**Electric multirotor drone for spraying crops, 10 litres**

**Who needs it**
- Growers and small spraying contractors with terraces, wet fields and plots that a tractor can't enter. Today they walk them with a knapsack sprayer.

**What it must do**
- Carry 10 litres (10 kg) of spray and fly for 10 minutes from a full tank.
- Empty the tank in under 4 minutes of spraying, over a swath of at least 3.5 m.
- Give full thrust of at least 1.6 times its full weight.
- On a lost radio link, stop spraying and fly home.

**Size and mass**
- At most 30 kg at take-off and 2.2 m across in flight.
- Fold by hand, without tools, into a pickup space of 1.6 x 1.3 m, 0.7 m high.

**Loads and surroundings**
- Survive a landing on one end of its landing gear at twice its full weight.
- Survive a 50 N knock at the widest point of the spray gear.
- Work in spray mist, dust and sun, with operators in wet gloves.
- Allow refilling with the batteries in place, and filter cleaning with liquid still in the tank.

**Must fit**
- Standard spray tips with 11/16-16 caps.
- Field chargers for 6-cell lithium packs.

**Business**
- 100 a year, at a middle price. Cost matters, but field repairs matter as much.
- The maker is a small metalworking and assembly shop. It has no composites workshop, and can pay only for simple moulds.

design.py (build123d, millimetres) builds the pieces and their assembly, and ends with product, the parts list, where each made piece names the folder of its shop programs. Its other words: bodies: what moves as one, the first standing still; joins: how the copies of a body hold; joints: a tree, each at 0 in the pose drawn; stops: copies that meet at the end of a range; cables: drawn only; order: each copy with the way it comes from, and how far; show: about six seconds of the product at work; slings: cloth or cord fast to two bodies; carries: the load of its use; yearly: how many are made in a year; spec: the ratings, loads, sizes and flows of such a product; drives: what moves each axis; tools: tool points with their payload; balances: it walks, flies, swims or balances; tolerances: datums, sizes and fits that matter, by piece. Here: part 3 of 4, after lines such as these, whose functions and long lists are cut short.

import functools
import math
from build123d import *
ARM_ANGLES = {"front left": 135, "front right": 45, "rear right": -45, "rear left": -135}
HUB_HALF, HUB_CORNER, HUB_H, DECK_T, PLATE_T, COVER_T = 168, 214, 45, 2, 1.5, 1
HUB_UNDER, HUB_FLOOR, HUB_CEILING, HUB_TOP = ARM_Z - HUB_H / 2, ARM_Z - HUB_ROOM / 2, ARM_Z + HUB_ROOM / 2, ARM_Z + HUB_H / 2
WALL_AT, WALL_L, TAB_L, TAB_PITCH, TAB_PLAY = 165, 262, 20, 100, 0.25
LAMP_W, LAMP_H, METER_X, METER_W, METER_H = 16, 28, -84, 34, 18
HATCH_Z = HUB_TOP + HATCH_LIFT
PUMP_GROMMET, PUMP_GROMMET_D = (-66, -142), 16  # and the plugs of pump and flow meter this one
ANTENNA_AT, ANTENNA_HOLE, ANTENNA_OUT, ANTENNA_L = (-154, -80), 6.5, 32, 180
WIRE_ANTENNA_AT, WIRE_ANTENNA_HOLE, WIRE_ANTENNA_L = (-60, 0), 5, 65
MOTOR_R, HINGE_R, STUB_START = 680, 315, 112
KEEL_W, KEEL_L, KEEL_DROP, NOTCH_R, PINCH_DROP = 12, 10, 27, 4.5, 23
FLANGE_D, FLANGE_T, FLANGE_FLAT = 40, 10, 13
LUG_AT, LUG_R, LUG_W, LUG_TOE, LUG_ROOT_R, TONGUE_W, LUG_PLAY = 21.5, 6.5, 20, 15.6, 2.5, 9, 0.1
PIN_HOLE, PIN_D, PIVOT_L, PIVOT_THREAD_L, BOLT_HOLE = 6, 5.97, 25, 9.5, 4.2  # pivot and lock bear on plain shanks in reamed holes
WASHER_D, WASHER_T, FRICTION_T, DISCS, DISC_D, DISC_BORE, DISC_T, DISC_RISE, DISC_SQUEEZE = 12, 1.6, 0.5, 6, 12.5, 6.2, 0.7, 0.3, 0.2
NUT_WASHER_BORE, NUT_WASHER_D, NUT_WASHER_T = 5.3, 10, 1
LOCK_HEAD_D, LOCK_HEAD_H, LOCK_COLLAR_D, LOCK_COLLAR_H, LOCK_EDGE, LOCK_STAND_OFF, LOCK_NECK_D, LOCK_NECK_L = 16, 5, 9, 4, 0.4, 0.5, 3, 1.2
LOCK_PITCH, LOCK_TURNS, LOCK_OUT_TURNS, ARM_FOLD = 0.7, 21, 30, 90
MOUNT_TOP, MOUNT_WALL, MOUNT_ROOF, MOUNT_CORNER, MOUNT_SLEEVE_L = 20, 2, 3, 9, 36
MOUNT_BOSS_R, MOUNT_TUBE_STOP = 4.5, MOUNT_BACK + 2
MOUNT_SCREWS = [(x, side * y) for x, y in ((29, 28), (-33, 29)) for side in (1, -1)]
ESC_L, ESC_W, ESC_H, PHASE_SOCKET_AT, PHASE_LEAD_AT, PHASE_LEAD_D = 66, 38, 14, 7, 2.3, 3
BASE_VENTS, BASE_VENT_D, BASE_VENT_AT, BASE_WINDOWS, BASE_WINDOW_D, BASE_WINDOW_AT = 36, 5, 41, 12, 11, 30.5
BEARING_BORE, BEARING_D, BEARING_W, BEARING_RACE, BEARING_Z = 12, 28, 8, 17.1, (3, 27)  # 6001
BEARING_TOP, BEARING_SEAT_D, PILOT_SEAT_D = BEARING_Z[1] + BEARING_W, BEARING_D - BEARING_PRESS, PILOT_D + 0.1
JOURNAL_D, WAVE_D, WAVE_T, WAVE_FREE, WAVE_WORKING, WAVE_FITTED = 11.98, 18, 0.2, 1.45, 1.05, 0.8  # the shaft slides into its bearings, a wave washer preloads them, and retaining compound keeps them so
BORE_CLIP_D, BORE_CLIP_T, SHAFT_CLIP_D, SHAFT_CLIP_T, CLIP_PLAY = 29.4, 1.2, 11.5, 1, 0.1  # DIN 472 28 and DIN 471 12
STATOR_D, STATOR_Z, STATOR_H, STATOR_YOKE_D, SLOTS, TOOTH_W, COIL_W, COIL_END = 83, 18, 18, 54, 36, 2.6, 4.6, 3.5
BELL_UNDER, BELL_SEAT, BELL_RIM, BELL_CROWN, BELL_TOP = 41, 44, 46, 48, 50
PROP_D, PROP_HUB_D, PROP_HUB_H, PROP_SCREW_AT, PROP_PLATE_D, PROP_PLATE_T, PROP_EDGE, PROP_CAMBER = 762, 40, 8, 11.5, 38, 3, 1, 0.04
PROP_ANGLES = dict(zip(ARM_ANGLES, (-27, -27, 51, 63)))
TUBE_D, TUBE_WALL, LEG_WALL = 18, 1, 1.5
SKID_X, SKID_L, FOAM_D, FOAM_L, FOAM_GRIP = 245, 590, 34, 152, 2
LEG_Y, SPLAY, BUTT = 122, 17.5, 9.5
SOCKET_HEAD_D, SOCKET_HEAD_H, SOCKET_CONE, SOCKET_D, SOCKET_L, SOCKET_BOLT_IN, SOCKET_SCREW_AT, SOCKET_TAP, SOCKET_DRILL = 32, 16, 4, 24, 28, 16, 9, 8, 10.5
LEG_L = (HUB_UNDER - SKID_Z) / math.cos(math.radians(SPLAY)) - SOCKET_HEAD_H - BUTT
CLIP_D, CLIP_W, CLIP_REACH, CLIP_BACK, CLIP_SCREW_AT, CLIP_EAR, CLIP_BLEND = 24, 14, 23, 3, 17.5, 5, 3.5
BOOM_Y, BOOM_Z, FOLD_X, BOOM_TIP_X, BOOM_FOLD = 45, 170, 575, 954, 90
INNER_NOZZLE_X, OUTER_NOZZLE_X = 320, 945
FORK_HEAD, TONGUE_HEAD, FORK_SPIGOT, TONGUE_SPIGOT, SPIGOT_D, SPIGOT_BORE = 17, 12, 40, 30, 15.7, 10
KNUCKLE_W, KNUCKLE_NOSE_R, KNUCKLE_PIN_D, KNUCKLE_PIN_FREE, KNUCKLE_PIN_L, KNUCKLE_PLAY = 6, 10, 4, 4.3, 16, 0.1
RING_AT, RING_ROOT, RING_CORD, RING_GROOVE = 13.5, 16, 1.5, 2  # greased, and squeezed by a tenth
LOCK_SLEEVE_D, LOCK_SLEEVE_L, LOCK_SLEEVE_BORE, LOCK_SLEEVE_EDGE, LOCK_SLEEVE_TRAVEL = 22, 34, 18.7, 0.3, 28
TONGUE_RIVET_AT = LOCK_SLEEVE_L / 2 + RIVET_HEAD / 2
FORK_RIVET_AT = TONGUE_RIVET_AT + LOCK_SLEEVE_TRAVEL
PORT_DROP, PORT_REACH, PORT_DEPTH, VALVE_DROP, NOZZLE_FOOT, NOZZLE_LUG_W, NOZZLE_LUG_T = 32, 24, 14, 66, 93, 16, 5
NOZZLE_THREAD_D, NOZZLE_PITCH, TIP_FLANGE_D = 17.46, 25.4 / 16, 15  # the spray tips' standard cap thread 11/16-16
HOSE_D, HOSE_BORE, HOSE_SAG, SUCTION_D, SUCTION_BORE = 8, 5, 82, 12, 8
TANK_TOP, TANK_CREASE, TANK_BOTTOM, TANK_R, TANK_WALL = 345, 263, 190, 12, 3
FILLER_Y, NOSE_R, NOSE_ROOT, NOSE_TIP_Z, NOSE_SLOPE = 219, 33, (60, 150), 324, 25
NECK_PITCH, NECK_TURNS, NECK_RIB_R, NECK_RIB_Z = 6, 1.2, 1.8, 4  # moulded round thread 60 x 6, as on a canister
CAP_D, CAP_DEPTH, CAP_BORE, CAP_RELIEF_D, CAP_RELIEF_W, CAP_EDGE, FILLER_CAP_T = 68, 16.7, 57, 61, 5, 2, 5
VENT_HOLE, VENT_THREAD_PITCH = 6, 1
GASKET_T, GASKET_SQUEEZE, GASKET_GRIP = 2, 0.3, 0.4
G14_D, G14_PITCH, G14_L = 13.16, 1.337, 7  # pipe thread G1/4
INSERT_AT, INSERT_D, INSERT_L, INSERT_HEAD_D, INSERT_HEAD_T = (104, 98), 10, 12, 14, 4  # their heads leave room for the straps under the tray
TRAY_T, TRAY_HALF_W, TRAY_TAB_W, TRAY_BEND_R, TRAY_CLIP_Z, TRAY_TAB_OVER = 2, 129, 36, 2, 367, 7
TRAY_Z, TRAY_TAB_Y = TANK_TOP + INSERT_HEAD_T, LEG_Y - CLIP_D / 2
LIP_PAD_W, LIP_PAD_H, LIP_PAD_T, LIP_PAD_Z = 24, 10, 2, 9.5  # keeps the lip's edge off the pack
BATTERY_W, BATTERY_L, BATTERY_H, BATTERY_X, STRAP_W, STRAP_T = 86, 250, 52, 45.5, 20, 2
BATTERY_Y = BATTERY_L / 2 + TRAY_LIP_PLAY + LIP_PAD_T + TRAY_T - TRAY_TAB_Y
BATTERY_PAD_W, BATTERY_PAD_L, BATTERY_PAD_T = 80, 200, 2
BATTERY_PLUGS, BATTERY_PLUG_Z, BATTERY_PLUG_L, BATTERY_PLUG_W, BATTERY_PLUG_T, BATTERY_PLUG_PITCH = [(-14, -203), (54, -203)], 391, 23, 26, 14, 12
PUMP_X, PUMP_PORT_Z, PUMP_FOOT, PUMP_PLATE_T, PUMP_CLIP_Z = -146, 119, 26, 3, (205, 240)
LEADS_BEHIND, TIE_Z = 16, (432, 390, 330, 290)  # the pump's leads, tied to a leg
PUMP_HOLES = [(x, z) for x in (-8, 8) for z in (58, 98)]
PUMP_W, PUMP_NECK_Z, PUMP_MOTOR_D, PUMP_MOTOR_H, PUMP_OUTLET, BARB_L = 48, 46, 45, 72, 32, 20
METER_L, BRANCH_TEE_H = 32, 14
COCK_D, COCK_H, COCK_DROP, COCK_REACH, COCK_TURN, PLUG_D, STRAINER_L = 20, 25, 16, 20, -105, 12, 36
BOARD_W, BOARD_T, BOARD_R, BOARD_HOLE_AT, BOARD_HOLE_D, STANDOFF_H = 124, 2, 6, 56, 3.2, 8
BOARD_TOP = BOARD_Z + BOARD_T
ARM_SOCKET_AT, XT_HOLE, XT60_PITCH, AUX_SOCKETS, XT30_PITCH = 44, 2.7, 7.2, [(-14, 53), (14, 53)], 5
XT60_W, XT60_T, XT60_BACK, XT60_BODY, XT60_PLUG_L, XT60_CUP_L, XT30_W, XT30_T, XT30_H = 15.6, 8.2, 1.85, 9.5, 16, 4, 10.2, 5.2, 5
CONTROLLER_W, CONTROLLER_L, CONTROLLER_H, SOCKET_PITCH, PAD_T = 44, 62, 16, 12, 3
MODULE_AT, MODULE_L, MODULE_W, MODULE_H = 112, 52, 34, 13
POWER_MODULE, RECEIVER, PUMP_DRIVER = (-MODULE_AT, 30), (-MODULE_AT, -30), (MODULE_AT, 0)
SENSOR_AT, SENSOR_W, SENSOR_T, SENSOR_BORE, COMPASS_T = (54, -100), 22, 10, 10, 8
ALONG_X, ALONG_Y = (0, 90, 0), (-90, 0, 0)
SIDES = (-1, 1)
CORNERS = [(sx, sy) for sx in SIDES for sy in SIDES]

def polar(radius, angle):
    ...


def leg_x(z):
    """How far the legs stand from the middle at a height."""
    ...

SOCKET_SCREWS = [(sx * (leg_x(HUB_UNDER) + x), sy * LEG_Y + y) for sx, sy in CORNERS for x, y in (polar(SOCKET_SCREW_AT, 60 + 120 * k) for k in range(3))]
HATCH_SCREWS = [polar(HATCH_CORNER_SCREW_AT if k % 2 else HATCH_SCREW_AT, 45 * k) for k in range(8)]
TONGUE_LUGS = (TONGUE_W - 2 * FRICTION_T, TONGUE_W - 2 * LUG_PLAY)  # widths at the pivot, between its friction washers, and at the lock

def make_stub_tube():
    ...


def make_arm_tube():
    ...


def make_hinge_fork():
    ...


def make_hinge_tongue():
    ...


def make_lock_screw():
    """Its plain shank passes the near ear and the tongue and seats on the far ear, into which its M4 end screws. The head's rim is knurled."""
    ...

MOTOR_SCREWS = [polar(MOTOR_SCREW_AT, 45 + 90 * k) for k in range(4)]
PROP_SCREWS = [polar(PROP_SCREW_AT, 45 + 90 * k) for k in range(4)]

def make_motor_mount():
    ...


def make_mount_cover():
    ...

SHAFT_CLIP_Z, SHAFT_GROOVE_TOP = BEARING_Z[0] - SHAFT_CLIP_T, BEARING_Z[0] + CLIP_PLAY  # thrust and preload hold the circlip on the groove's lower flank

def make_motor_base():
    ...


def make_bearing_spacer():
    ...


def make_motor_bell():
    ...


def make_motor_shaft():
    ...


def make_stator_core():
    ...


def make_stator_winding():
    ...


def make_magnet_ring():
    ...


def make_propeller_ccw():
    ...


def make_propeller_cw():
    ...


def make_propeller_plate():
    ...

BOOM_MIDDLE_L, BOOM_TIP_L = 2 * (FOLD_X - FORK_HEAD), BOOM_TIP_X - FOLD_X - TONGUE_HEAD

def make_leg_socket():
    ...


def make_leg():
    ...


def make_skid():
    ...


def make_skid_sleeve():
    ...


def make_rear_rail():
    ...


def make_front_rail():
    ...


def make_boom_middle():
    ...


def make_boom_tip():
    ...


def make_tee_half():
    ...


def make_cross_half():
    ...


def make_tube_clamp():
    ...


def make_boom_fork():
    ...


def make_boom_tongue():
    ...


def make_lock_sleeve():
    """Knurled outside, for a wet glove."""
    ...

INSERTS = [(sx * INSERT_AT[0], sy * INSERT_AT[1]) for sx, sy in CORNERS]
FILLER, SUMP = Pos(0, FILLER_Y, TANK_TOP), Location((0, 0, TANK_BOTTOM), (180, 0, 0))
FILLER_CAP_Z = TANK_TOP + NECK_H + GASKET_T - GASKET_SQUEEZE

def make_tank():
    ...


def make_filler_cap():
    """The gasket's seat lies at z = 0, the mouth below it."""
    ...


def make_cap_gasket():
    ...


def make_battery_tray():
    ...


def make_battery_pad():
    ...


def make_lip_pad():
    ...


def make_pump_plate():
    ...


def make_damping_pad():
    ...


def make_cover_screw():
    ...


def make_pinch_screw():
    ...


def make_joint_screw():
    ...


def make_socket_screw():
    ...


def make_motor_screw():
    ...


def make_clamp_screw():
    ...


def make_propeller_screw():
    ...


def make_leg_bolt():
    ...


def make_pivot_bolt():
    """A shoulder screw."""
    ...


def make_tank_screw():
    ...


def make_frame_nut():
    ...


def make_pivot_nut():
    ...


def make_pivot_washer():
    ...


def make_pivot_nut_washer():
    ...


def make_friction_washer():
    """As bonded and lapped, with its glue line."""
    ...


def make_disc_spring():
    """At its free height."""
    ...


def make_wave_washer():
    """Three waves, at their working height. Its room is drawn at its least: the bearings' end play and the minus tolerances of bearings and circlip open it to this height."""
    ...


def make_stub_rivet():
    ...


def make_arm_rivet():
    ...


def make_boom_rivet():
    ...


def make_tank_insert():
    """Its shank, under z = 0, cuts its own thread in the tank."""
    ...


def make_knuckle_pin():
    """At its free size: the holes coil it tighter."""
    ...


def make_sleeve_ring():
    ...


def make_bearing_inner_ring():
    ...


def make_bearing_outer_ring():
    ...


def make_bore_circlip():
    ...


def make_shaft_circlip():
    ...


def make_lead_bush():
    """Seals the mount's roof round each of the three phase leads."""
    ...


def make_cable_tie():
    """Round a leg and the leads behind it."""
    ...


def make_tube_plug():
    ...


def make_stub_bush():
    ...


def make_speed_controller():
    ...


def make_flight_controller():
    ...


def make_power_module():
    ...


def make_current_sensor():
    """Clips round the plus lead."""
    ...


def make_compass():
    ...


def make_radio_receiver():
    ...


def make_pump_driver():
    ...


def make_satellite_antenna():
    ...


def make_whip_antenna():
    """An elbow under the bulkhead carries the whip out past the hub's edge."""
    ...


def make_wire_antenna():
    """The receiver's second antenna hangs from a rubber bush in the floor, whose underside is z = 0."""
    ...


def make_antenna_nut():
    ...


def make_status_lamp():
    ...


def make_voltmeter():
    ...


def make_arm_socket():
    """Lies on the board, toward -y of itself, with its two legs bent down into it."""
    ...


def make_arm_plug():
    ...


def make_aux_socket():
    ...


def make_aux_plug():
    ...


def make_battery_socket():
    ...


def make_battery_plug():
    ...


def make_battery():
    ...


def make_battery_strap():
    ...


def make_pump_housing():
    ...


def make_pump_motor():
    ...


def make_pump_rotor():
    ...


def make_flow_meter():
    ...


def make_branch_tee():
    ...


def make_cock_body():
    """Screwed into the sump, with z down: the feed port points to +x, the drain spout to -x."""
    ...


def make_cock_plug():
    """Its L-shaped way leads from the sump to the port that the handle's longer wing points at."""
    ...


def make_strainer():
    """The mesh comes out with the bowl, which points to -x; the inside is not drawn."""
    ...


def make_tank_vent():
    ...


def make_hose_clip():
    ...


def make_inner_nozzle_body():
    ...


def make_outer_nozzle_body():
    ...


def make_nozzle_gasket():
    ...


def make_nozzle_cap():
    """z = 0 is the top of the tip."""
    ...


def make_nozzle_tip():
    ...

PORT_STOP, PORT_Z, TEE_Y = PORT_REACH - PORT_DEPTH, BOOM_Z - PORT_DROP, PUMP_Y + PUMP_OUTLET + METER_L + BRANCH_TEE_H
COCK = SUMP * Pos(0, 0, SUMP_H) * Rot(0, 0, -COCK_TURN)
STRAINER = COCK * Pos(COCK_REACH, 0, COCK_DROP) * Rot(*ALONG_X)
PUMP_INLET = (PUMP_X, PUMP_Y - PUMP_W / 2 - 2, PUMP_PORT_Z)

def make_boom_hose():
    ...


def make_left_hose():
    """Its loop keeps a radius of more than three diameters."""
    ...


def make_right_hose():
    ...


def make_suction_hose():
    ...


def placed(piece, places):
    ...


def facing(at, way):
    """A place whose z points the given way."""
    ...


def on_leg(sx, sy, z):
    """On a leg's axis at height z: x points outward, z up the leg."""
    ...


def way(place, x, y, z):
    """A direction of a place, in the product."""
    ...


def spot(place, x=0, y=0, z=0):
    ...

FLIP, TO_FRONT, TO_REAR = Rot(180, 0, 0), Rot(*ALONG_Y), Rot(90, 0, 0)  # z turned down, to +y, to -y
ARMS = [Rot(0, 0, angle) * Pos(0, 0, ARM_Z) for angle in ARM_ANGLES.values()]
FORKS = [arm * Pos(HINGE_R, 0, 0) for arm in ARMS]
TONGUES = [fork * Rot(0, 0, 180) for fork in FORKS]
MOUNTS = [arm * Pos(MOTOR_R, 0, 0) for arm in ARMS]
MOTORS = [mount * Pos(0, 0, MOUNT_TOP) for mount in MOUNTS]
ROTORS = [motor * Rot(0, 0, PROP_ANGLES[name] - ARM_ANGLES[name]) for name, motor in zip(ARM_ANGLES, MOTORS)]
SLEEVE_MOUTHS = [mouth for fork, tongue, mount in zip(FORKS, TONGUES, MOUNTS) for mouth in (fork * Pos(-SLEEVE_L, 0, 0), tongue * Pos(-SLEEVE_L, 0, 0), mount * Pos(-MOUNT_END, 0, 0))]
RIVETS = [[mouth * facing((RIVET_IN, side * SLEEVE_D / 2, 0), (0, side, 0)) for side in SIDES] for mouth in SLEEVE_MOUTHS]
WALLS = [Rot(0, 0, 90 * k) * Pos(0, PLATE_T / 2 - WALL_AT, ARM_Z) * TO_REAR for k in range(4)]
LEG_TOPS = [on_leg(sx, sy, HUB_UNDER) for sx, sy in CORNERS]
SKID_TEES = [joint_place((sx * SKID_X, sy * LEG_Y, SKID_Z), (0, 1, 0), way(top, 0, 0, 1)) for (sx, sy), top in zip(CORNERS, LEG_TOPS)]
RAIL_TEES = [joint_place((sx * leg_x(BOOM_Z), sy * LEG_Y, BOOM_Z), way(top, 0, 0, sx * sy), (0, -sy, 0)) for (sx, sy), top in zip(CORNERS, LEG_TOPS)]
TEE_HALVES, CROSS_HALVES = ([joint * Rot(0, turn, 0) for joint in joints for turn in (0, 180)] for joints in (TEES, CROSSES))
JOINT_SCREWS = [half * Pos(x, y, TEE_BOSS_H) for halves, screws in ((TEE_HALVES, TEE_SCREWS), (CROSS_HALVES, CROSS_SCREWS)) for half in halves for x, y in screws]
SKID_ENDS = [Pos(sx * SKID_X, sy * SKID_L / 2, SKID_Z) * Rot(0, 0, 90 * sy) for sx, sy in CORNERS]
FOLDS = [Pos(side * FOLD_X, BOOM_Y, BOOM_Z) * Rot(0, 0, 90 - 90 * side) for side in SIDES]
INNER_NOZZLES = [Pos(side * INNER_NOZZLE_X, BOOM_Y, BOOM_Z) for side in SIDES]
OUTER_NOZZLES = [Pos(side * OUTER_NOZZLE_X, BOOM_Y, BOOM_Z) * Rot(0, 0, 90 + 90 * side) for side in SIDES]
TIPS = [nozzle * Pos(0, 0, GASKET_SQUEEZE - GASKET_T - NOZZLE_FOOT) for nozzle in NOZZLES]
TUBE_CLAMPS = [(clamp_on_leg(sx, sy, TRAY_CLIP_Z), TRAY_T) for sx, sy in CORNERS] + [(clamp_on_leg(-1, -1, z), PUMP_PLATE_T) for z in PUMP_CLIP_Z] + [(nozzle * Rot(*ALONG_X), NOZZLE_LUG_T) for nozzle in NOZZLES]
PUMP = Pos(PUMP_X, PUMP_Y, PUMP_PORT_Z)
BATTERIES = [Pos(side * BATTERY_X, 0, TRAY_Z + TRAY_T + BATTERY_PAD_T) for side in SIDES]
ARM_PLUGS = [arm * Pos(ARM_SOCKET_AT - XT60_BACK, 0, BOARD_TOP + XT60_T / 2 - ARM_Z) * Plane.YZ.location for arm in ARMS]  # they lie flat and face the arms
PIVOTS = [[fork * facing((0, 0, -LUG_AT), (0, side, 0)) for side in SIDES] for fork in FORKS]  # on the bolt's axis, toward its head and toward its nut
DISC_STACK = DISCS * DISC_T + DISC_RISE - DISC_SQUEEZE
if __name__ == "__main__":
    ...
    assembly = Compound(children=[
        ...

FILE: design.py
        *placed(make_arm_socket(), ARM_PLUGS),  # Arm socket
        *placed(make_arm_plug(), [place * Pos(0, 0, XT60_BODY) for place in ARM_PLUGS]),  # Arm plug
        *placed(make_aux_socket(), [Pos(x, y, BOARD_TOP) for x, y in AUX_SOCKETS]),  # Auxiliary socket
        *placed(make_aux_plug(), [Pos(x, y, BOARD_TOP + XT30_H) for x, y in AUX_SOCKETS]),  # Auxiliary plug
        Pos(0, 0, BOARD_TOP) * make_damping_pad(),  # Damping pad-1
        Pos(0, 0, BOARD_TOP + PAD_T) * make_flight_controller(),  # Flight controller-1
        Pos(*POWER_MODULE, HUB_FLOOR) * make_power_module(),  # Power module-1
        Pos(*RECEIVER, HUB_FLOOR) * make_radio_receiver(),  # Radio receiver-1
        Pos(*PUMP_DRIVER, HUB_FLOOR) * make_pump_driver(),  # Pump driver-1
        Pos(*SENSOR_AT, HUB_FLOOR) * make_current_sensor(),  # Current sensor-1
        WALLS[2] * FLIP * make_compass(),  # Compass-1
        Pos(0, 0, HATCH_Z + COVER_T) * make_satellite_antenna(),  # Satellite antenna-1
        Pos(*WIRE_ANTENNA_AT, HUB_UNDER) * make_wire_antenna(),  # Wire antenna-1
        Pos(*ANTENNA_AT, HUB_UNDER) * make_whip_antenna(),  # Whip antenna-1
        Pos(*ANTENNA_AT, HUB_FLOOR) * make_antenna_nut(),  # Antenna nut-1
        WALLS[0] * make_status_lamp(),  # Status lamp-1
        WALLS[0] * Pos(METER_X, 0, 0) * make_voltmeter(),  # Voltmeter-1
        *placed(make_stub_tube(), [arm * Pos(STUB_START, 0, 0) for arm in ARMS]),  # Stub tube
        *placed(make_stub_bush(), [arm * facing((STUB_START, 0, 0), (-1, 0, 0)) for arm in ARMS]),  # Stub bush
        *placed(make_hinge_fork(), FORKS),  # Hinge fork
        *placed(make_hinge_tongue(), TONGUES),  # Hinge tongue
        *placed(make_friction_washer(), [end * Pos(0, 0, TONGUE_LUGS[0] / 2) for ends in PIVOTS for end in ends]),  # Friction washer
        *placed(make_disc_spring(), [head * Pos(0, 0, LUG_W / 2 + n * DISC_T) for head, _ in PIVOTS for n in range(DISCS)]),  # Disc spring
        *placed(make_pivot_washer(), [head * Pos(0, 0, LUG_W / 2 + DISC_STACK) for head, _ in PIVOTS]),  # Pivot washer
        *placed(make_pivot_bolt(), [head * Pos(0, 0, LUG_W / 2 + DISC_STACK + WASHER_T) for head, _ in PIVOTS]),  # Pivot bolt
        *placed(make_pivot_nut_washer(), [nut * Pos(0, 0, LUG_W / 2) for _, nut in PIVOTS]),  # Pivot nut washer
        *placed(make_pivot_nut(), [nut * Pos(0, 0, LUG_W / 2 + NUT_WASHER_T) for _, nut in PIVOTS]),  # Pivot nut
        *placed(make_lock_screw(), [fork * Pos(0, -LUG_W / 2 - LOCK_STAND_OFF, LUG_AT) * TO_REAR for fork in FORKS]),  # Lock screw
        *placed(make_arm_tube(), [fork * Pos(FLANGE_T, 0, 0) for fork in FORKS]),  # Arm tube
        *placed(make_pinch_screw(), [mouth * Pos(KEEL_L / 2, -KEEL_W / 2, -PINCH_DROP) * TO_REAR for mouth in SLEEVE_MOUTHS]),  # Pinch screw
        *placed(make_stub_rivet(), [place for pair in RIVETS[::3] for place in pair]),  # Stub rivet
        *placed(make_arm_rivet(), [place for n, pair in enumerate(RIVETS) if n % 3 for place in pair]),  # Arm rivet
        *placed(make_motor_mount(), MOUNTS),  # Motor mount
        *placed(make_mount_cover(), [mount * Pos(0, 0, -KEEL_DROP - COVER_T) for mount in MOUNTS]),  # Mount cover
        *placed(make_cover_screw(), [mount * Pos(x, y, -KEEL_DROP - COVER_T) * FLIP for mount in MOUNTS for x, y in MOUNT_SCREWS]),  # Cover screw
        *placed(make_speed_controller(), [mount * Pos(0, 0, -KEEL_DROP) for mount in MOUNTS]),  # Speed controller
        *placed(make_motor_screw(), [motor * Pos(x, y, -MOUNT_ROOF) * FLIP for motor in MOTORS for x, y in MOTOR_SCREWS]),  # Motor screw
        *placed(make_motor_base(), MOTORS),  # Motor base
        *placed(make_lead_bush(), [motor * Pos(-BASE_WINDOW_AT, 0, -MOUNT_ROOF) for motor in MOTORS]),  # Lead bush
        *placed(make_stator_core(), MOTORS),  # Stator core
        *placed(make_stator_winding(), MOTORS),  # Stator winding
        *placed(make_bearing_outer_ring(), [motor * Pos(0, 0, z) for motor in MOTORS for z in BEARING_Z]),  # Bearing outer ring
        *placed(make_bearing_inner_ring(), [motor * Pos(0, 0, z) for motor in MOTORS for z in BEARING_Z]),  # Bearing inner ring
        *placed(make_bearing_spacer(), [motor * Pos(0, 0, BEARING_Z[0] + BEARING_W) for motor in MOTORS]),  # Bearing spacer
        *placed(make_bore_circlip(), [motor * Pos(0, 0, BEARING_Z[0] - BORE_CLIP_T) for motor in MOTORS]),  # Bore circlip
        *placed(make_shaft_circlip(), [motor * Pos(0, 0, SHAFT_CLIP_Z) for motor in MOTORS]),  # Shaft circlip
        *placed(make_wave_washer(), [rotor * Pos(0, 0, BEARING_TOP) for rotor in ROTORS]),  # Wave washer
        *placed(make_motor_shaft(), ROTORS),  # Motor shaft
        *placed(make_motor_bell(), ROTORS),  # Motor bell
        *placed(make_magnet_ring(), ROTORS),  # Magnet ring
        *placed(make_propeller_cw(), [rotor * Pos(0, 0, BELL_TOP) for rotor in ROTORS[0::2]]),  # Propeller CW
        *placed(make_propeller_ccw(), [rotor * Pos(0, 0, BELL_TOP) for rotor in ROTORS[1::2]]),  # Propeller CCW
        *placed(make_propeller_plate(), [rotor * Pos(0, 0, BELL_TOP + PROP_HUB_H) for rotor in ROTORS]),  # Propeller plate
        *placed(make_propeller_screw(), [rotor * Pos(x, y, BELL_TOP + PROP_HUB_H + PROP_PLATE_T) for rotor in ROTORS for x, y in PROP_SCREWS]),  # Propeller screw
        *placed(make_leg_socket(), LEG_TOPS),  # Leg socket
        *placed(make_socket_screw(), [Pos(x, y, HUB_FLOOR) for x, y in SOCKET_SCREWS]),  # Socket screw
        *placed(make_leg(), [top * Pos(0, 0, -SOCKET_HEAD_H - LEG_L) * Rot(0, -90, 0) for top in LEG_TOPS]),  # Leg
        *placed(make_leg_bolt(), [top * facing((0, sx * sy * SOCKET_D / 2, -SOCKET_HEAD_H - SOCKET_BOLT_IN), (0, sx * sy, 0)) for (sx, sy), top in zip(CORNERS, LEG_TOPS)]),  # Leg bolt
        *placed(make_frame_nut(), [top * facing((0, -sx * sy * SOCKET_D / 2, -SOCKET_HEAD_H - SOCKET_BOLT_IN), (0, -sx * sy, 0)) for (sx, sy), top in zip(CORNERS, LEG_TOPS)]),  # Leg nut
        *placed(make_skid(), [tee * Pos(LEG_Y - SKID_L / 2, 0, 0) for tee in SKID_TEES[0::2]]),  # Skid
        *placed(make_skid_sleeve(), [end * Pos(-FOAM_L, 0, 0) for end in SKID_ENDS]),  # Skid sleeve
        *placed(make_tube_plug(), [end * Rot(*ALONG_X) for end in SKID_ENDS]),  # Skid plug
        *placed(make_rear_rail(), [tee * Rot(0, 0, 90) * Pos(BUTT, 0, 0) for tee in RAIL_TEES[0::2]]),  # Rear rail
        *placed(make_front_rail(), [tee * Rot(0, 0, 90) * Pos(BUTT, 0, 0) for tee in RAIL_TEES[1::2]]),  # Front rail
        *placed(make_tee_half(), TEE_HALVES),  # Tee half
        *placed(make_cross_half(), CROSS_HALVES),  # Cross half
        *placed(make_joint_screw(), JOINT_SCREWS),  # Joint screw
        *placed(make_tube_clamp(), [place for place, _ in TUBE_CLAMPS]),  # Tube clamp
        *placed(make_clamp_screw(), [place * Pos(CLIP_SCREW_AT, -CLIP_D / 2 - held, 0) * TO_REAR for place, held in TUBE_CLAMPS]),  # Clamp screw
        Pos(-BOOM_MIDDLE_L / 2, BOOM_Y, BOOM_Z) * make_boom_middle(),  # Boom middle-1
        *placed(make_boom_fork(), FOLDS),  # Boom fork
        *placed(make_boom_tongue(), [fold * Rot(0, 0, 180) for fold in FOLDS]),  # Boom tongue
        *placed(make_knuckle_pin(), [fold * Pos(0, -KNUCKLE_PIN_L / 2, 0) * TO_FRONT for fold in FOLDS]),  # Knuckle pin

        *placed(make_sleeve_ring(), [fold * Pos(-RING_AT, 0, 0) * Rot(*ALONG_X) for fold in FOLDS]),  # Sleeve ring
        FOLDS[0] * Rot(*ALONG_X) * make_lock_sleeve(),  # Black lock sleeve-1
        FOLDS[1] * Rot(*ALONG_X) * make_lock_sleeve(),  # White lock sleeve-1
        *placed(make_boom_tip(), [fold * Pos(TONGUE_HEAD, 0, 0) for fold in FOLDS]),  # Boom tip
        *placed(make_boom_rivet(), [fold * facing((x, side * TUBE_D / 2, 0), (0, side, 0)) for fold in FOLDS for x in (-FORK_RIVET_AT, TONGUE_RIVET_AT) for side in SIDES]),  # Boom rivet
        *placed(make_tube_plug(), [fold * Pos(BOOM_TIP_X - FOLD_X, 0, 0) * Rot(*ALONG_X) for fold in FOLDS]),  # Boom plug
        *placed(make_inner_nozzle_body(), INNER_NOZZLES),  # Inner nozzle body
        *placed(make_outer_nozzle_body(), OUTER_NOZZLES),  # Outer nozzle body
        *placed(make_nozzle_gasket(), TIPS),  # Nozzle gasket
        *placed(make_nozzle_cap(), TIPS),  # Nozzle cap
        *placed(make_nozzle_tip(), TIPS),  # Nozzle tip
        Pos(0, 0, 0) * make_tank(),  # Tank-1
        *placed(make_tank_insert(), [Pos(x, y, TANK_TOP) for x, y in INSERTS]),  # Tank insert
        *placed(make_tank_screw(), [Pos(x, y, TRAY_Z + TRAY_T) for x, y in INSERTS]),  # Tank screw
        Pos(0, FILLER_Y, FILLER_CAP_Z) * make_filler_cap(),  # Filler cap-1
        Pos(0, FILLER_Y, FILLER_CAP_Z + FILLER_CAP_T) * make_tank_vent(),  # Tank vent-1
        Pos(0, FILLER_Y, FILLER_CAP_Z - GASKET_T) * make_cap_gasket(),  # Cap gasket-1
        COCK * make_cock_body(),  # Cock body-1
        COCK * make_cock_plug(),  # Cock plug-1
        STRAINER * make_strainer(),  # Strainer-1
        Pos(0, 0, TRAY_Z) * make_battery_tray(),  # Battery tray-1
        *placed(make_battery_pad(), [place * Pos(0, 0, -BATTERY_PAD_T) for place in BATTERIES]),  # Battery pad
        *placed(make_lip_pad(), [Location((sx * BATTERY_X, BATTERY_Y + sy * (TRAY_TAB_Y + BATTERY_Y - TRAY_T), TRAY_Z + LIP_PAD_Z), (90 * sy, 0, 0)) for sx, sy in CORNERS]),  # Lip pad
        *placed(make_battery(), [place * Pos(0, BATTERY_Y, 0) for place in BATTERIES]),  # Battery
        *placed(make_battery_strap(), [place * Rot(0, 0, turn) for place, turn in zip(BATTERIES, (180, 0))]),  # Battery strap
        *placed(make_battery_socket(), [Pos(x, y, BATTERY_PLUG_Z - BATTERY_PLUG_L) for x, y in BATTERY_PLUGS]),  # Battery socket
        *placed(make_battery_plug(), [Pos(x, y, BATTERY_PLUG_Z) for x, y in BATTERY_PLUGS]),  # Battery plug
        PUMP * Pos(0, -PUMP_FOOT, 0) * TO_REAR * make_pump_plate(),  # Pump plate-1
        *placed(make_socket_screw(), [PUMP * Pos(x, -PUMP_FOOT - PUMP_PLATE_T, z) * TO_REAR for x, z in PUMP_HOLES]),  # Pump screw
        *placed(make_cable_tie(), [on_leg(-1, -1, z) for z in TIE_Z]),  # Cable tie
        PUMP * make_pump_housing(),  # Pump housing-1
        PUMP * make_pump_motor(),  # Pump motor-1
        PUMP * make_pump_rotor(),  # Pump rotor-1
        PUMP * Pos(0, 0, PUMP_NECK_Z + PUMP_MOTOR_H + XT30_H) * make_aux_plug(),  # Pump plug-1
        PUMP * Pos(0, PUMP_OUTLET, 0) * TO_FRONT * make_flow_meter(),  # Flow meter-1
        PUMP * Pos(0, PUMP_OUTLET + METER_L, 0) * TO_FRONT * make_branch_tee(),  # Branch tee-1
        Pos(0, 0, 0) * make_suction_hose(),  # Suction hose-1
        *placed(make_hose_clip(), [STRAINER * Pos(0, 0, STRAINER_L + BARB_L / 2), Pos(*PUMP_INLET) * Pos(0, -BARB_L / 2, 0) * TO_REAR]),  # Hose clip
        Pos(0, 0, 0) * make_left_hose(),  # Left hose-1
        Pos(0, 0, 0) * make_right_hose(),  # Right hose-1
        *placed(make_boom_hose(), [Pos(side * (INNER_NOZZLE_X + OUTER_NOZZLE_X) / 2, BOOM_Y, PORT_Z) for side in SIDES]),  # Boom hose
    ])


# ---------------------------------------------------------------- product

def copies(name, *numbers):
    return [f"{name}-{n}" for n in numbers]


def every(name, count):
    return copies(name, *range(1, count + 1))


def share(name, count, k):
    """The copies that belong to arm or side k, where each has that many."""
    return copies(name, *range(k * count + 1, (k + 1) * count + 1))


def one(name, k):
    return f"{name}-{k + 1}"


def thread(male, d, pitch, start, end):
    return {"male": male, "d": d, "pitch": pitch, "from": list(start), "to": list(end)}


def own(name, material="aluminium 6061-T6", finish="black anodised", **more):
    return {name: {"folder": name.lower().replace(" ", "_"), "material": material, "finish": finish, **more}}


def unit(name, bought, finish, material, grams, **more):
    return {name: {"bought": bought, "finish": finish, "material": material, "grams": grams, **more}}


def standard(size, *names, finish="stainless steel"):
    return {name: {"bought": size, "finish": finish, "material": "stainless steel 304"} for name in names}


MOTOR_KIT = "frameless brushless outrunner motor 8318, 100 KV, 44.4 V, 30 A rated, 55 A peak"
MOTOR_BEARING = "sealed deep groove ball bearing 6001-2RS C3, 12 x 28 x 8"
PUMP_UNIT = "diaphragm pump with DC motor 12 V 60 W, 3.5 l/min at 4 bar, bypass valve 7 bar"
COCK_UNIT = "three-way stop cock G1/4, L-port, bore 6, with drain spout and EPDM seals"
PROPELLER = "carbon propeller 30 x 10.5, one piece, balanced and tracked, bore 10, four holes on 23"
RIVET = "blind rivet 3.2 x 8, dome, aluminium, grip 3.5 to 5"
CREAM, PALE = "#e6e6cf plastic", "#dcdcb4 plastic"
G14_STUD = thread(True, G14_D, G14_PITCH, (0, 0, 0), (0, 0, -G14_L))
NOZZLE_THREAD = thread(True, NOZZLE_THREAD_D, NOZZLE_PITCH, (0, 0, 14 - NOZZLE_FOOT), (0, 0, -NOZZLE_FOOT))

# Every screw in a tapped metal hole gets medium threadlocker, but for the arms' lock screws. The G1/4 studs have sealing rings of their own, not drawn
PIECES = {
    **own("Lower plate"), **own("Upper plate"), **own("Hatch"), **own("Side wall"), **own("Rear wall"), **own("Arm clamp"), **own("Stub tube"), **own("Arm tube"),
    **own("Hinge fork", "aluminium 7075-T6"), **own("Hinge tongue", "aluminium 7075-T6"), **own("Motor mount"), **own("Mount cover"),
    **own("Lock screw", "stainless steel 303", "blackened steel"), **own("Floor liner", "PET", "black plastic"), **own("Hatch gasket", "foam", "black foam"),
    **own("Motor base"), **own("Bearing spacer", finish="aluminium"), **own("Motor bell", "aluminium 7075-T6"), **own("Motor shaft", "stainless steel 303", "stainless steel"),
    **unit("Propeller CW", f"{PROPELLER}, clockwise", "#5c5f61 plastic", "carbon laminate", 110), **unit("Propeller CCW", f"{PROPELLER}, anticlockwise", "#5c5f61 plastic", "carbon laminate", 110), **own("Propeller plate"),
    **own("Leg socket"), **own("Leg", "aluminium 7075-T6"), **own("Skid", "aluminium 7075-T6"), **own("Rear rail"), **own("Front rail"), **own("Skid sleeve", "foam", "#38393a foam"),
    **own("Tee half", "PA6-GF30", "black plastic"), **own("Cross half", "PA6-GF30", "black plastic"), **own("Tube clamp"),
    **own("Boom middle", "aluminium 7075-T6"), **own("Boom tip"), **own("Boom fork", "aluminium 7075-T6"), **own("Boom tongue", "aluminium 7075-T6"),
    **own("Black lock sleeve", folder="lock_sleeve"), **own("White lock sleeve", finish="#e4e6e6 anodised", folder="lock_sleeve"),
    **own("Tank", "HDPE", CREAM), **own("Filler cap", "HDPE", CREAM),
    **own("Cap gasket", "rubber EPDM", "black rubber"), **own("Battery pad", "rubber EPDM", "black rubber"), **own("Lip pad", "rubber EPDM", "black rubber"),
    **own("Battery tray", "aluminium 5052-H32"), **own("Pump plate", "aluminium 5052-H32"), **own("Power board", "FR4", "black"), **own("Damping pad", "foam", "grey foam"),
    **standard("ISO4762 M4x55", "Clamp bolt", finish="blackened steel"), **standard("ISO7380 M3x5", "Standoff screw", "Board screw"), **standard("ISO7380 M3x6", "Hatch screw"),
    **standard("ISO4762 M3x8", "Cover screw", finish="blackened steel"), **standard("ISO4762 M3x12", "Pinch screw", finish="blackened steel"), **standard("TAPPING 3.5x13", "Joint screw"),
    **standard("ISO7380 M4x8", "Socket screw", "Pump screw"), **standard("ISO4762 M4x10", "Motor screw"), **standard("ISO7380 M4x16", "Clamp screw"), **standard("ISO7380 M4x20", "Propeller screw"),
    **standard("ISO7380 M4x30", "Leg bolt"), **standard("ISO7089 M6", "Pivot washer"), **standard("ISO7380 M6x12", "Tank screw"), **standard("ISO2338 4x8", "Arm dowel"),
    **standard("ISO10511 M4", "Clamp nut", "Leg nut"), **standard("ISO7040 M5", "Pivot nut"), **standard("ISO7089 M5", "Pivot nut washer"),
    **unit("Pivot bolt", "shoulder screw 6 x 25, M5, stainless A2-70", "stainless steel", "stainless steel 304", 9.3, threads=[thread(True, 5, 0.8, (0, 0, -PIVOT_L), (0, 0, -PIVOT_L - PIVOT_THREAD_L))]),
    **unit("Disc spring", "disc spring DIN 2093 A 12.5 x 6.2 x 0.7, stainless, 600 N at 0.2", "stainless steel", "stainless spring steel 301", 0.5, flexible=True),
    **unit("Friction washer", "friction washer 12 x 6.1 x 0.5, phenolic laminate", "brown plastic", "phenolic laminate", 0.06),
    **unit("Wave washer", f"wave spring washer 12 x 18 x 0.2, {WAVE_FREE} high when free, 25 N at {WAVE_WORKING} high, stainless", "stainless steel", "stainless spring steel 301", 0.2, flexible=True),
    **standard("CLINCH M3", "Clinch nut"), **unit("Knuckle pin", "coiled spring pin ISO 8750 4 x 16, stainless, 7.6 kN", "stainless steel", "stainless spring steel 301", 1, flexible=True),
    **{f"Bearing {race} ring": {"bought": MOTOR_BEARING, "finish": "steel", "material": "bearing steel 100Cr6"} for race in ("outer", "inner")},
    "Sleeve ring": {"bought": "ORING 16x1.5", "material": "rubber EPDM"},
    **unit("Standoff", "hexagon standoff M3 x 8, female-female, 5.5 across flats, brass", "brass", "brass", 1.4, threads=[thread(False, 3, 0.5, (0, 0, 0), (0, 0, STANDOFF_H))]),
    **unit("Stub rivet", RIVET, "aluminium", "aluminium AlMg3.5", 0.4, set=True), **unit("Arm rivet", RIVET, "aluminium", "aluminium AlMg3.5", 0.4, set=True),
    **unit("Boom rivet", RIVET, "black paint", "aluminium AlMg3.5", 0.4, set=True),
    **unit("Tank insert", "self-tapping insert M6, outside M10 x 1.5, closed end, head 14 x 4, stainless", "stainless steel", "stainless steel 303", 9,
           threads=[thread(False, 6, 1, (0, 0, INSERT_HEAD_T), (0, 0, 2 - INSERT_L)), thread(True, INSERT_D, -1.5, (0, 0, 0), (0, 0, -INSERT_L))]),
    **unit("Bore circlip", "bore circlip DIN 472 28 x 1.2, groove 29.4 x 1.3, stainless", "stainless steel", "stainless spring steel 301", 1.8, flexible=True),
    **unit("Shaft circlip", "shaft circlip DIN 471 12 x 1, groove 11.5 x 1.1, stainless", "stainless steel", "stainless spring steel 301", 0.5, flexible=True),
    **unit("Power grommet", "split rubber grommet for a 30 mm hole and two 6 mm leads, 2 mm panel", "black rubber", "rubber", 5.5, flexible=True),
    **unit("Pump grommet", "split rubber grommet for a 16 mm hole, 16 x 6.5, 2 mm panel", "black rubber", "rubber", 1.7, flexible=True),
    **unit("Lead bush", "rubber sealing bush for a 10 mm hole and three 3 mm leads, 3 mm panel", "black rubber", "rubber EPDM", 0.7, flexible=True), **unit("Stub bush", "open ribbed bush for tube dia. 30 x 1.5", "black plastic", "LDPE", 1.2, flexible=True),
    **unit("Cable tie", "nylon cable tie 100 x 3.6", "black plastic", "PA6", 0.5, flexible=True), **unit("Lead tie", "nylon cable tie 100 x 3.6", "black plastic", "PA6", 0.4, flexible=True),
    **unit("Skid plug", "tube end plug for tube dia. 18 x 1", "black plastic", "LDPE", 0.9, flexible=True), **unit("Boom plug", "tube end plug for tube dia. 18 x 1", "black plastic", "LDPE", 0.9, flexible=True),
    **unit("Stator core", MOTOR_KIT, "dark grey steel", "electrical steel M270-35A", 215), **unit("Stator winding", MOTOR_KIT, "copper", "copper", 115), **unit("Magnet ring", MOTOR_KIT, "black paint", "mild steel S235", 130),
    **unit("Speed controller", "brushless speed controller (ESC) 80 A, 12S 44.4 V, field-oriented, potted, 4 mm bullet sockets with sealing sleeves", "black anodised", "aluminium", 75),
    **unit("Flight controller", "flight controller with gyros, accelerometers, barometer, return-to-home failsafe and geofence, 5 V 3 W", "dark grey paint", "aluminium", 75),
    **unit("Power module", "power module, step-down converter 44.4 V to 5 V 3 A, with battery voltage output", "black plastic", "ABS", 35),
    **unit("Current sensor", "split-core Hall current sensor 250 A, 5 V 0.1 W", "#2c4f9c plastic", "PC", 16), **unit("Compass", "three-axis compass module, potted, 5 V 0.05 W", "black plastic", "ABS", 6),
    **unit("Radio receiver", "radio receiver 2.4 GHz with telemetry and two antenna inputs, 5 V 1 W", "black plastic", "ABS", 22),
    **unit("Pump driver", "pump driver, step-down converter 44.4 V to 12 V 15 A, 20 A peak, pulse input", "black anodised", "aluminium", 70),
    **unit("Satellite antenna", "GNSS antenna and receiver, 5 V 0.5 W", "white plastic", "ASA", 35),
    **unit("Wire antenna", "wire antenna 2.4 GHz with rubber bush for a 5 mm hole", "black rubber", "rubber", 1, flexible=True),
    **unit("Whip antenna", "whip antenna 2.4 GHz with elbow and SMA bulkhead", "black plastic", "TPE", 20, threads=[thread(True, ANTENNA_HOLE, 0.7, (0, 0, 0), (0, 0, 9))]),
    **unit("Antenna nut", "SMA bulkhead nut 1/4-36", "brass", "brass", 0.5, threads=[thread(False, ANTENNA_HOLE, 0.7, (0, 0, 0), (0, 0, 2))]),
    **unit("Status lamp", "LED status lamp module 5 V 1 W", "white plastic", "PC", 10), **unit("Voltmeter", "panel voltmeter module 60 V", "#8d9391 plastic", "PC", 12),
    **unit("Arm socket", "XT60PW socket connector, 60 A, right-angled, for boards", "yellow plastic", "PA6", 4), **unit("Arm plug", "XT60 plug connector, 60 A", "yellow plastic", "PA6", 3.5),
    **unit("Auxiliary socket", "XT30 socket connector, 15 A, for boards", "yellow plastic", "PA6", 1), **unit("Auxiliary plug", "XT30 plug connector, 15 A", "yellow plastic", "PA6", 1),
    **unit("Pump plug", "XT30 plug connector, 15 A", "yellow plastic", "PA6", 1),
    **unit("Battery socket", "anti-spark socket connector, two 7 mm contacts, 150 A, 250 A for 30 s", "#e8b060 plastic", "PA6", 15),
    **unit("Battery plug", "plug connector, two 7 mm contacts, 150 A, 250 A for 30 s", "#e8b060 plastic", "PA6", 14),
    **unit("Battery", "lithium polymer battery pack 6S 22.2 V 16 Ah 15C, protection board and thermistor on its charging lead, slow 250 A 70 V strip fuse at its plus pole, no other cut-off in discharge", "#b4b6b8 plastic", "PVC", 2020),
    **unit("Battery strap", "hook-and-loop strap with buckle, webbing 20 x 350", "black fabric", "fabric", 10),
    **unit("Pump housing", PUMP_UNIT, "#c4c6c4 plastic", "PA6-GF30", 125, threads=[thread(False, G14_D, G14_PITCH, (0, PUMP_OUTLET, 0), (0, PUMP_OUTLET - G14_L - 2, 0))]),
    **unit("Pump motor", PUMP_UNIT, "black paint", "mild steel S235", 210, threads=[thread(False, 4, 0.7, (x, -PUMP_FOOT, z), (x, 8 - PUMP_FOOT, z)) for x, z in PUMP_HOLES]),
    **unit("Pump rotor", PUMP_UNIT, "steel", "mild steel S235", 130),
    **unit("Flow meter", "turbine flow sensor G1/4, 0.3 to 6 l/min, 5 V", "black plastic", "acetal (POM)", 25, threads=[G14_STUD, thread(False, G14_D, G14_PITCH, (0, 0, METER_L), (0, 0, METER_L - G14_L - 1))]),
    **unit("Branch tee", "push-in branch tee G1/4, 8 mm tube, 10 bar", "black plastic", "acetal (POM)", 16, threads=[G14_STUD]),
    **unit("Cock body", COCK_UNIT, "black plastic", "PP", 11, threads=[G14_STUD, thread(False, G14_D, G14_PITCH, (COCK_REACH, 0, COCK_DROP), (COCK_REACH - G14_L - 1, 0, COCK_DROP))]),
    **unit("Cock plug", COCK_UNIT, "black plastic", "PP", 3),
    **unit("Strainer", "in-line strainer G1/4 to 8 mm barb, 50 mesh, screw-off bowl", "black plastic", "PP", 16, threads=[G14_STUD]),
    **unit("Tank vent", "air inlet check valve M6 with sealing ring, 5 l/min at 10 mbar", CREAM, "PP", 1, threads=[thread(True, VENT_HOLE, VENT_THREAD_PITCH, (0, 0, 0), (0, 0, -FILLER_CAP_T - 2))]),
    **unit("Hose clip", "ear hose clip 12 mm, stainless", "stainless steel", "stainless steel 304", 1.5),
    **unit("Inner nozzle body", "nozzle body with drip-stop check valve, two 8 mm push-in ports", "black plastic", "PA6-GF30", 40, threads=[NOZZLE_THREAD]),
    **unit("Outer nozzle body", "nozzle body with drip-stop check valve, one 8 mm push-in port", "black plastic", "PA6-GF30", 38, threads=[NOZZLE_THREAD]),
    **unit("Nozzle gasket", "flat gasket 15 x 6 x 2, EPDM", "black rubber", "rubber EPDM", 0.4),
    **unit("Nozzle cap", "winged nozzle cap 11/16-16", "#2fa06e plastic", "PP", 7, threads=[thread(False, NOZZLE_THREAD_D, NOZZLE_PITCH, (0, 0, 13), (0, 0, 0))]),
    **unit("Nozzle tip", "flat-fan spray tip 110-02, 0.8 l/min at 3 bar", "#2fa06e plastic", "acetal (POM)", 1.2),
    **unit("Suction hose", "silicone hose 12 x 8", "#c8742c rubber", "silicone", 22, tube=SUCTION_D),
    **unit("Left hose", "polyurethane hose 8 x 5, 10 bar", PALE, "TPU", 10, tube=HOSE_D), **unit("Right hose", "polyurethane hose 8 x 5, 10 bar", PALE, "TPU", 17, tube=HOSE_D),
    **unit("Boom hose", "polyurethane hose 8 x 5, 10 bar", PALE, "TPU", 24, tube=HOSE_D),
}

ARM_NAMES, SIDE_NAMES = list(ARM_ANGLES), ["left", "right"]
PROPELLERS = ["Propeller CW-1", "Propeller CCW-1", "Propeller CW-2", "Propeller CCW-2"]
SLEEVES = ["Black lock sleeve-1", "White lock sleeve-1"]
BODIES, JOINS, JOINTS, STOPS, DRIVES = {"frame": ["Lower plate-1"]}, [], [], [], []

for k, name in enumerate(ARM_NAMES):
    fork, motor = FORKS[k], MOTORS[k]
    BODIES[f"{name} lock"] = [one("Lock screw", k)]
    BODIES[f"{name} arm"] = [
        *[one(piece, k) for piece in ("Hinge tongue", "Arm tube", "Motor mount", "Mount cover", "Speed controller", "Lead bush", "Motor base", "Stator core", "Stator winding", "Bearing spacer", "Bore circlip")],
        *share("Pinch screw", 3, k)[1:], *share("Arm rivet", 4, k), *share("Cover screw", 4, k), *share("Motor screw", 4, k), *share("Bearing outer ring", 2, k), *share("Friction washer", 2, k),
    ]
    BODIES[f"{name} rotor"] = [*[one(piece, k) for piece in ("Motor bell", "Motor shaft", "Magnet ring", "Shaft circlip", "Wave washer", "Propeller plate")], PROPELLERS[k], *share("Propeller screw", 4, k), *share("Bearing inner ring", 2, k)]
    JOINS += [[one(a, k), one(b, k), how] for a, b, how in (
        ("Hinge fork", "Stub tube", "clamp"), ("Hinge tongue", "Arm tube", "clamp"), ("Motor mount", "Arm tube", "clamp"), ("Speed controller", "Mount cover", "glue"), ("Stator core", "Motor base", "glue"),
        ("Motor shaft", "Motor bell", "press"), ("Magnet ring", "Motor bell", "glue"), ("Arm socket", "Arm plug", "press"), ("Lead bush", "Motor mount", "snap"), ("Stub bush", "Stub tube", "press"),
    )]
    JOINS += [[race, one("Motor base", k), "press"] for race in share("Bearing outer ring", 2, k)] + [[race, one("Motor shaft", k), "glue"] for race in share("Bearing inner ring", 2, k)]
    JOINS += [[washer, one("Hinge tongue", k), "glue"] for washer in share("Friction washer", 2, k)]
    JOINS += [[half, one("Stub tube", k), "clamp"] for half in share("Arm clamp", 2, k) + share("Arm clamp", 2, k + 4)]
    JOINS += [[one("Arm socket", k), "Power board-1", "solder"], [one("Arm dowel", k), one("Arm clamp", 2 * k), "press"]]
    # The friction washers are bonded on the tongue, then lapped until it has 0.02 to 0.04 of play in its own fork; the ears are drawn as the pivot closes them on the washers
    # The pivot's nut is turned a third of a turn past snug: the disc springs then press with 3.6 kN, and the friction washers hold the arm at any angle
    JOINTS += [
        {"name": f"{name} lock", "type": "screw", "on": "frame", "moves": f"{name} lock", "at": spot(fork, 0, 0, LUG_AT), "axis": way(fork, 0, -1, 0), "pitch": LOCK_PITCH, "range": [0, 360 * LOCK_OUT_TURNS], "comes_out": True},
        {"name": f"{name} fold", "type": "hinge", "on": "frame", "moves": f"{name} arm", "at": spot(fork, 0, 0, -LUG_AT), "axis": way(fork, 0, 1, 0), "range": [0, ARM_FOLD],
         "after": {f"{name} lock": 360 * LOCK_TURNS, f"{name} rotor": (ARM_ANGLES[name] + 90 - PROP_ANGLES[name]) % 180}, "holds_by": [one("Friction washer", 2 * k), one("Hinge fork", k)]},
        {"name": f"{name} rotor", "type": "hinge", "on": f"{name} arm", "moves": f"{name} rotor", "at": spot(motor), "axis": [0, 0, 1]},
    ]
    STOPS += [{"joint": f"{name} fold", "at": at, "between": [one("Hinge tongue", k), one("Hinge fork", k)]} for at in (0, ARM_FOLD)]
    # 100 rpm a volt is 0.095 N m an ampere: 30 A rated, 55 A peak. The propeller asks 2.1 N m in a loaded hover at 2,900 rpm, and 3.9 N m for 120 N at 4,000 rpm
    DRIVES.append({"joint": f"{name} rotor", "by": [one("Stator core", k), one("Magnet ring", k)], "rated": 2.8, "peak": 5, "speed": 24000})

for k, name in enumerate(SIDE_NAMES):
    fold = FOLDS[k]
    BODIES[f"{name} sleeve"] = [SLEEVES[k]]
    BODIES[f"{name} boom"] = [*[one(piece, k) for piece in ("Boom tongue", "Boom tip", "Boom plug", "Outer nozzle body")], *share("Boom rivet", 4, k)[2:], one("Tube clamp", k + 8), one("Clamp screw", k + 8), *[one(f"Nozzle {piece}", k + 2) for piece in ("gasket", "cap", "tip")]]
    JOINS += [[one("Boom fork", k), "Boom middle-1", "glue"], [one("Tube clamp", k + 6), "Boom middle-1", "clamp"], [one("Tube clamp", k + 8), one("Boom tip", k), "clamp"], [one("Tube clamp", k + 4), "Leg-1", "clamp"]]
    JOINS += [[one(a, k), one(b, k), how] for a, b, how in (
        ("Boom tongue", "Boom tip", "glue"), ("Knuckle pin", "Boom fork", "press"), ("Boom plug", "Boom tip", "press"), ("Boom hose", "Inner nozzle body", "press"),
        ("Auxiliary socket", "Auxiliary plug", "press"), ("Battery socket", "Battery plug", "press"), ("Battery strap", "Battery", "tie"),
    )]
    JOINS += [[one("Auxiliary socket", k), "Power board-1", "solder"], [one("Battery pad", k), "Battery tray-1", "glue"], [one("Battery strap", k), "Battery tray-1", "tie"], [one("Hose clip", k), "Suction hose-1", "clamp"]]
    JOINS += [[f"{name.title()} hose-1", port, "press"] for port in ("Branch tee-1", one("Inner nozzle body", k))]
    JOINS += [[half, held, "clamp"] for half in share("Cross half", 2, k) for held in ("Boom middle-1", one("Rear rail", k), one("Front rail", k))]
    # The spring pin's grip in the tongue holds the boom at any angle; the sleeve locks it straight for flight
    JOINTS += [
        {"name": f"{name} sleeve", "type": "slide", "on": "frame", "moves": f"{name} sleeve", "at": spot(fold), "axis": way(fold, -1, 0, 0), "range": [0, LOCK_SLEEVE_TRAVEL], "holds_by": [one("Sleeve ring", k), SLEEVES[k]]},
        {"name": f"{name} boom fold", "type": "hinge", "on": "frame", "moves": f"{name} boom", "at": spot(fold), "axis": way(fold, 0, -1, 0), "range": [0, BOOM_FOLD], "after": {f"{name} sleeve": LOCK_SLEEVE_TRAVEL}, "holds_by": [one("Knuckle pin", k), one("Boom tongue", k)]},
    ]
    STOPS += [{"joint": f"{name} boom fold", "at": at, "between": [one("Boom tongue", k), one("Boom fork", k)]} for at in (0, BOOM_FOLD)]
    STOPS += [{"joint": f"{name} sleeve", "at": at, "between": [SLEEVES[k], share("Boom rivet", 4, k)[rivet]]} for at, rivet in ((0, 2), (LOCK_SLEEVE_TRAVEL, 0))]

for k, (sx, sy) in enumerate(CORNERS):
    skid, rail = one("Skid", k // 2), one("Front rail" if sy > 0 else "Rear rail", k // 2)
    JOINS += [[half, held, "clamp"] for half in share("Tee half", 2, k) for held in (one("Leg", k), skid)] + [[half, held, "clamp"] for half in share("Tee half", 2, k + 4) for held in (one("Leg", k), rail)]
    JOINS += [[one("Tube clamp", k), one("Leg", k), "clamp"], [one("Skid sleeve", k), skid, "press"], [one("Skid plug", k), skid, "press"], [one("Lip pad", k), "Battery tray-1", "glue"]]

MODULES, WALL_COPIES, TIES = ["Power module-1", "Radio receiver-1", "Pump driver-1", "Current sensor-1"], ["Rear wall-1", *every("Side wall", 3)], every("Cable tie", len(TIE_Z))
JOINS += [[piece, "Lower plate-1", "glue"] for piece in (*MODULES, *WALL_COPIES, "Floor liner-1")] + [[module, "Rear wall-1", "glue"] for module in ("Status lamp-1", "Voltmeter-1")]
JOINS += [[nut, "Upper plate-1", "press"] for nut in every("Clinch nut", len(HATCH_SCREWS))] + [[tie, "Leg-1", "tie"] for tie in TIES]
JOINS += [
    ["Damping pad-1", "Power board-1", "glue"], ["Flight controller-1", "Damping pad-1", "glue"], ["Satellite antenna-1", "Hatch-1", "glue"], ["Compass-1", "Side wall-2", "glue"],
    ["Hatch gasket-1", "Upper plate-1", "glue"], ["Wire antenna-1", "Lower plate-1", "snap"],
    ["Suction hose-1", "Strainer-1", "press"], ["Suction hose-1", "Pump housing-1", "press"], ["Pump plug-1", "Pump motor-1", "press"],
]
# The cock feeds the pump at 0, is shut at 90, so that the strainer can be opened under a full tank, and drains the tank at 180
BODIES["cock"] = ["Cock plug-1"]
JOINTS.append({"name": "cock", "type": "hinge", "on": "frame", "moves": "cock", "at": spot(COCK, 0, 0, COCK_DROP), "axis": [0, 0, 1], "range": [0, 180], "holds_by": ["Cock plug-1", "Cock body-1"]})
BODIES["filler cap"] = ["Filler cap-1", "Cap gasket-1", "Tank vent-1"]
JOINS.append(["Cap gasket-1", "Filler cap-1", "press"])
JOINTS.append({"name": "filler cap", "type": "screw", "on": "frame", "moves": "filler cap", "at": spot(FILLER), "axis": [0, 0, 1], "pitch": NECK_PITCH, "range": [0, 720], "comes_out": True})
BODIES["pump rotor"] = ["Pump rotor-1"]
JOINTS.append({"name": "pump", "type": "hinge", "on": "frame", "moves": "pump rotor", "at": spot(PUMP, 0, 0, PUMP_NECK_Z), "axis": [0, 0, 1]})
DRIVES.append({"joint": "pump", "by": ["Pump motor-1", "Pump rotor-1"], "rated": 0.1, "peak": 0.3, "speed": 27000})


# Supply rails
#   44.4 V, 65 A in a loaded hover, 90 A in a climb, 170 A at full thrust, 220 A at the four motors' peak: two 6S packs of 240 A in series, each through an anti-spark plug
#   (the isolator; 150 A, 250 A for 30 s) and two 8 AWG leads to the power board, which bears 220 A. Each pack has a slow 250 A fuse at its plus pole, which opens only on a short.
#   12 V, 5 A at 4 bar, 9 A at the bypass valve's 7 bar, 15 A at a start: pump driver, fed through fuse F2 and an XT30 plug.   5 V, 3 A: power module, fed through fuse F1 and an XT30 plug.
# Drivers and inputs
#   each rotor: three 14 AWG phase leads from the 80 A speed controller in its mount; this has two 12 AWG leads from an XT60 plug and a throttle cable from the flight controller.
#   pump: two 16 AWG leads and an XT30 plug from the pump driver, which has a pulse cable from the flight controller.   Voltmeter: two leads from the board, behind fuse F3.
#   battery gauge: the power module reports the voltage and the current sensor the current; the flight controller counts the charge, sends it to the pilot, and holds the current to 150 A after 10 s.
#   flow meter, radio receiver, satellite antenna, compass, status lamp, power module, current sensor: one cable each to the flight controller.   Both antennas: a coaxial cable to the receiver.
#   The compass sits on the front wall, the farthest place from the battery leads.
#   The three leads of an arm lie in a braided sleeve, and each pack has a charging lead: neither is drawn
# Failsafe and stop
#   boundary: the motors start only when the edge and the lowest height of the cleared ground are entered; the aircraft stays 20 m inside it, on the way home too, at no more than 5 m/s and 20 m over the lowest ground.
#   lost link or low battery: the pump stops and the rotors run on; the aircraft hovers for 3 s, flies home and lands. With no satellite fix or a nearly flat battery it lands where it is.
#   With no fix it can't hold to the boundary either, and the pilot has to steer it as it lands.
#   stop: the flight controller cuts all five drivers when it is disarmed after landing, or when the pilot throws the transmitter's guarded kill switch; never by itself in the air.
RED, BLACK, HERE = "#c8452c rubber", "black rubber", Pos(0, 0, 0)
SIGNAL_Z, LEAD_Z, LOOP_Z = BOARD_TOP + PAD_T + CONTROLLER_H / 2, HUB_FLOOR + MODULE_H / 2, HUB_CEILING - 6
SIDE_PORT, END_PORT, WALL_INSIDE = CONTROLLER_W / 2 - 1.5, CONTROLLER_L / 2 - 1.5, WALL_AT - PLATE_T / 2


def route(*points, body="frame", place=HERE):
    """Points (x, y, z) with the cable's direction there."""
    return [[body, [round(v, 2) for v in spot(place, *at)], [round(v, 3) for v in way(place, *heading)]] for at, heading in points]


def cable(d, finish, *routes):
    return {"d": d, "finish": finish, "through": [point for part in routes for point in part]}


def along_arm(k, y, z, end):
    """From the stub's mouth through the hinge to the speed controller. The waves are the slack for folding."""
    ahead = (1, 0, 0)
    waves = [[((start + 30 * n, y, z + 7 * (-1) ** n), ahead) for n in range(count)] for start, count in ((STUB_START + 38, 5), (HINGE_R + 45, 9))]
    return [
        *route(((STUB_START, y, z), ahead), *waves[0], ((HINGE_R - FLANGE_T, y, z - 2), ahead), place=ARMS[k]),
        *route(((HINGE_R + FLANGE_T, y, z - 2), ahead), *waves[1], ((MOTOR_R - MOUNT_TUBE_STOP, y, z), ahead), ((MOTOR_R - 24, end, ESC_H - KEEL_DROP), (1, 0, -1)), body=f"{ARM_NAMES[k]} arm", place=ARMS[k]),
    ]


def down_the_leg(x, y):
    """Out through the pump's grommet and down behind the left rear leg, so far off the middle of the bundle."""
    behind, slope = y - LEG_Y - LEADS_BEHIND, (-math.tan(math.radians(SPLAY)), 0, -1)
    return route(
        ((PUMP_GROMMET[0] + x, PUMP_GROMMET[1] + y, HUB_FLOOR + 3), (0, 0, -1)), ((PUMP_GROMMET[0] + x, PUMP_GROMMET[1] + y, HUB_UNDER - 4), (0, 0, -1)),
        *[((x - leg_x(z), behind, z), slope) for z in TIE_Z], ((PUMP_X + 4 + x, -LEG_Y + y, 268), (0.2, 1, 0)),
    )


# The phase leads lie in loops over the speed controller, so that they can be plugged in with the cover off
PHASE_LOOPS = [
    [((18, -2, -2), (1, -0.2, 0)), ((32, 10, 0), (0, 1, 0.1)), ((18, 22, 3), (-1, 0, 0.1)), ((0, 10, 3), (-1, -1, 0)), ((-17, 1, 3), (-1, -0.1, 0))],
    *[[((-3.5, side * 17, -2), (0, side, 0)), ((-16, side * 29, -2), (-1, 0, 0)), ((-30, side * 15, 1), (-0.2, -side, 0.2))] for side in (1, -1)],
]
CABLES = []
for k, (sx, sy) in enumerate([(-1, 1), (1, 1), (1, -1), (-1, -1)]):
    for side, finish in zip(SIDES, (BLACK, RED)):
        CABLES.append(cable(4, finish, route(((side * XT60_PITCH / 2, 0, XT60_BODY + XT60_PLUG_L), (0, 0, 1)), place=ARM_PLUGS[k]), along_arm(k, side * 2.2, 0, side * 6)))
    CABLES.append(cable(2.5, BLACK, route(((sx * SIDE_PORT, sy * SOCKET_PITCH, SIGNAL_Z), (sx, 0, 0)), ((sx * 58, sy * 36, SIGNAL_Z), (sx, sy * 1.5, 0))), along_arm(k, -sx * sy * 5.8, 0, -sx * sy * 13)))
    for n, loop in enumerate(PHASE_LOOPS):
        x, y = polar(PHASE_LEAD_AT, 120 * n)
        rise = [((x - BASE_WINDOW_AT, y, z), (0, 0, 1)) for z in (MOUNT_TOP - MOUNT_ROOF - 3, MOUNT_TOP + STATOR_Z - COIL_END - 1)]
        CABLES.append(cable(PHASE_LEAD_D, BLACK, route(((*polar(PHASE_SOCKET_AT, 120 * n), ESC_H - KEEL_DROP), (0, 0, 1)), *loop, *rise, body=f"{ARM_NAMES[k]} arm", place=MOUNTS[k])))
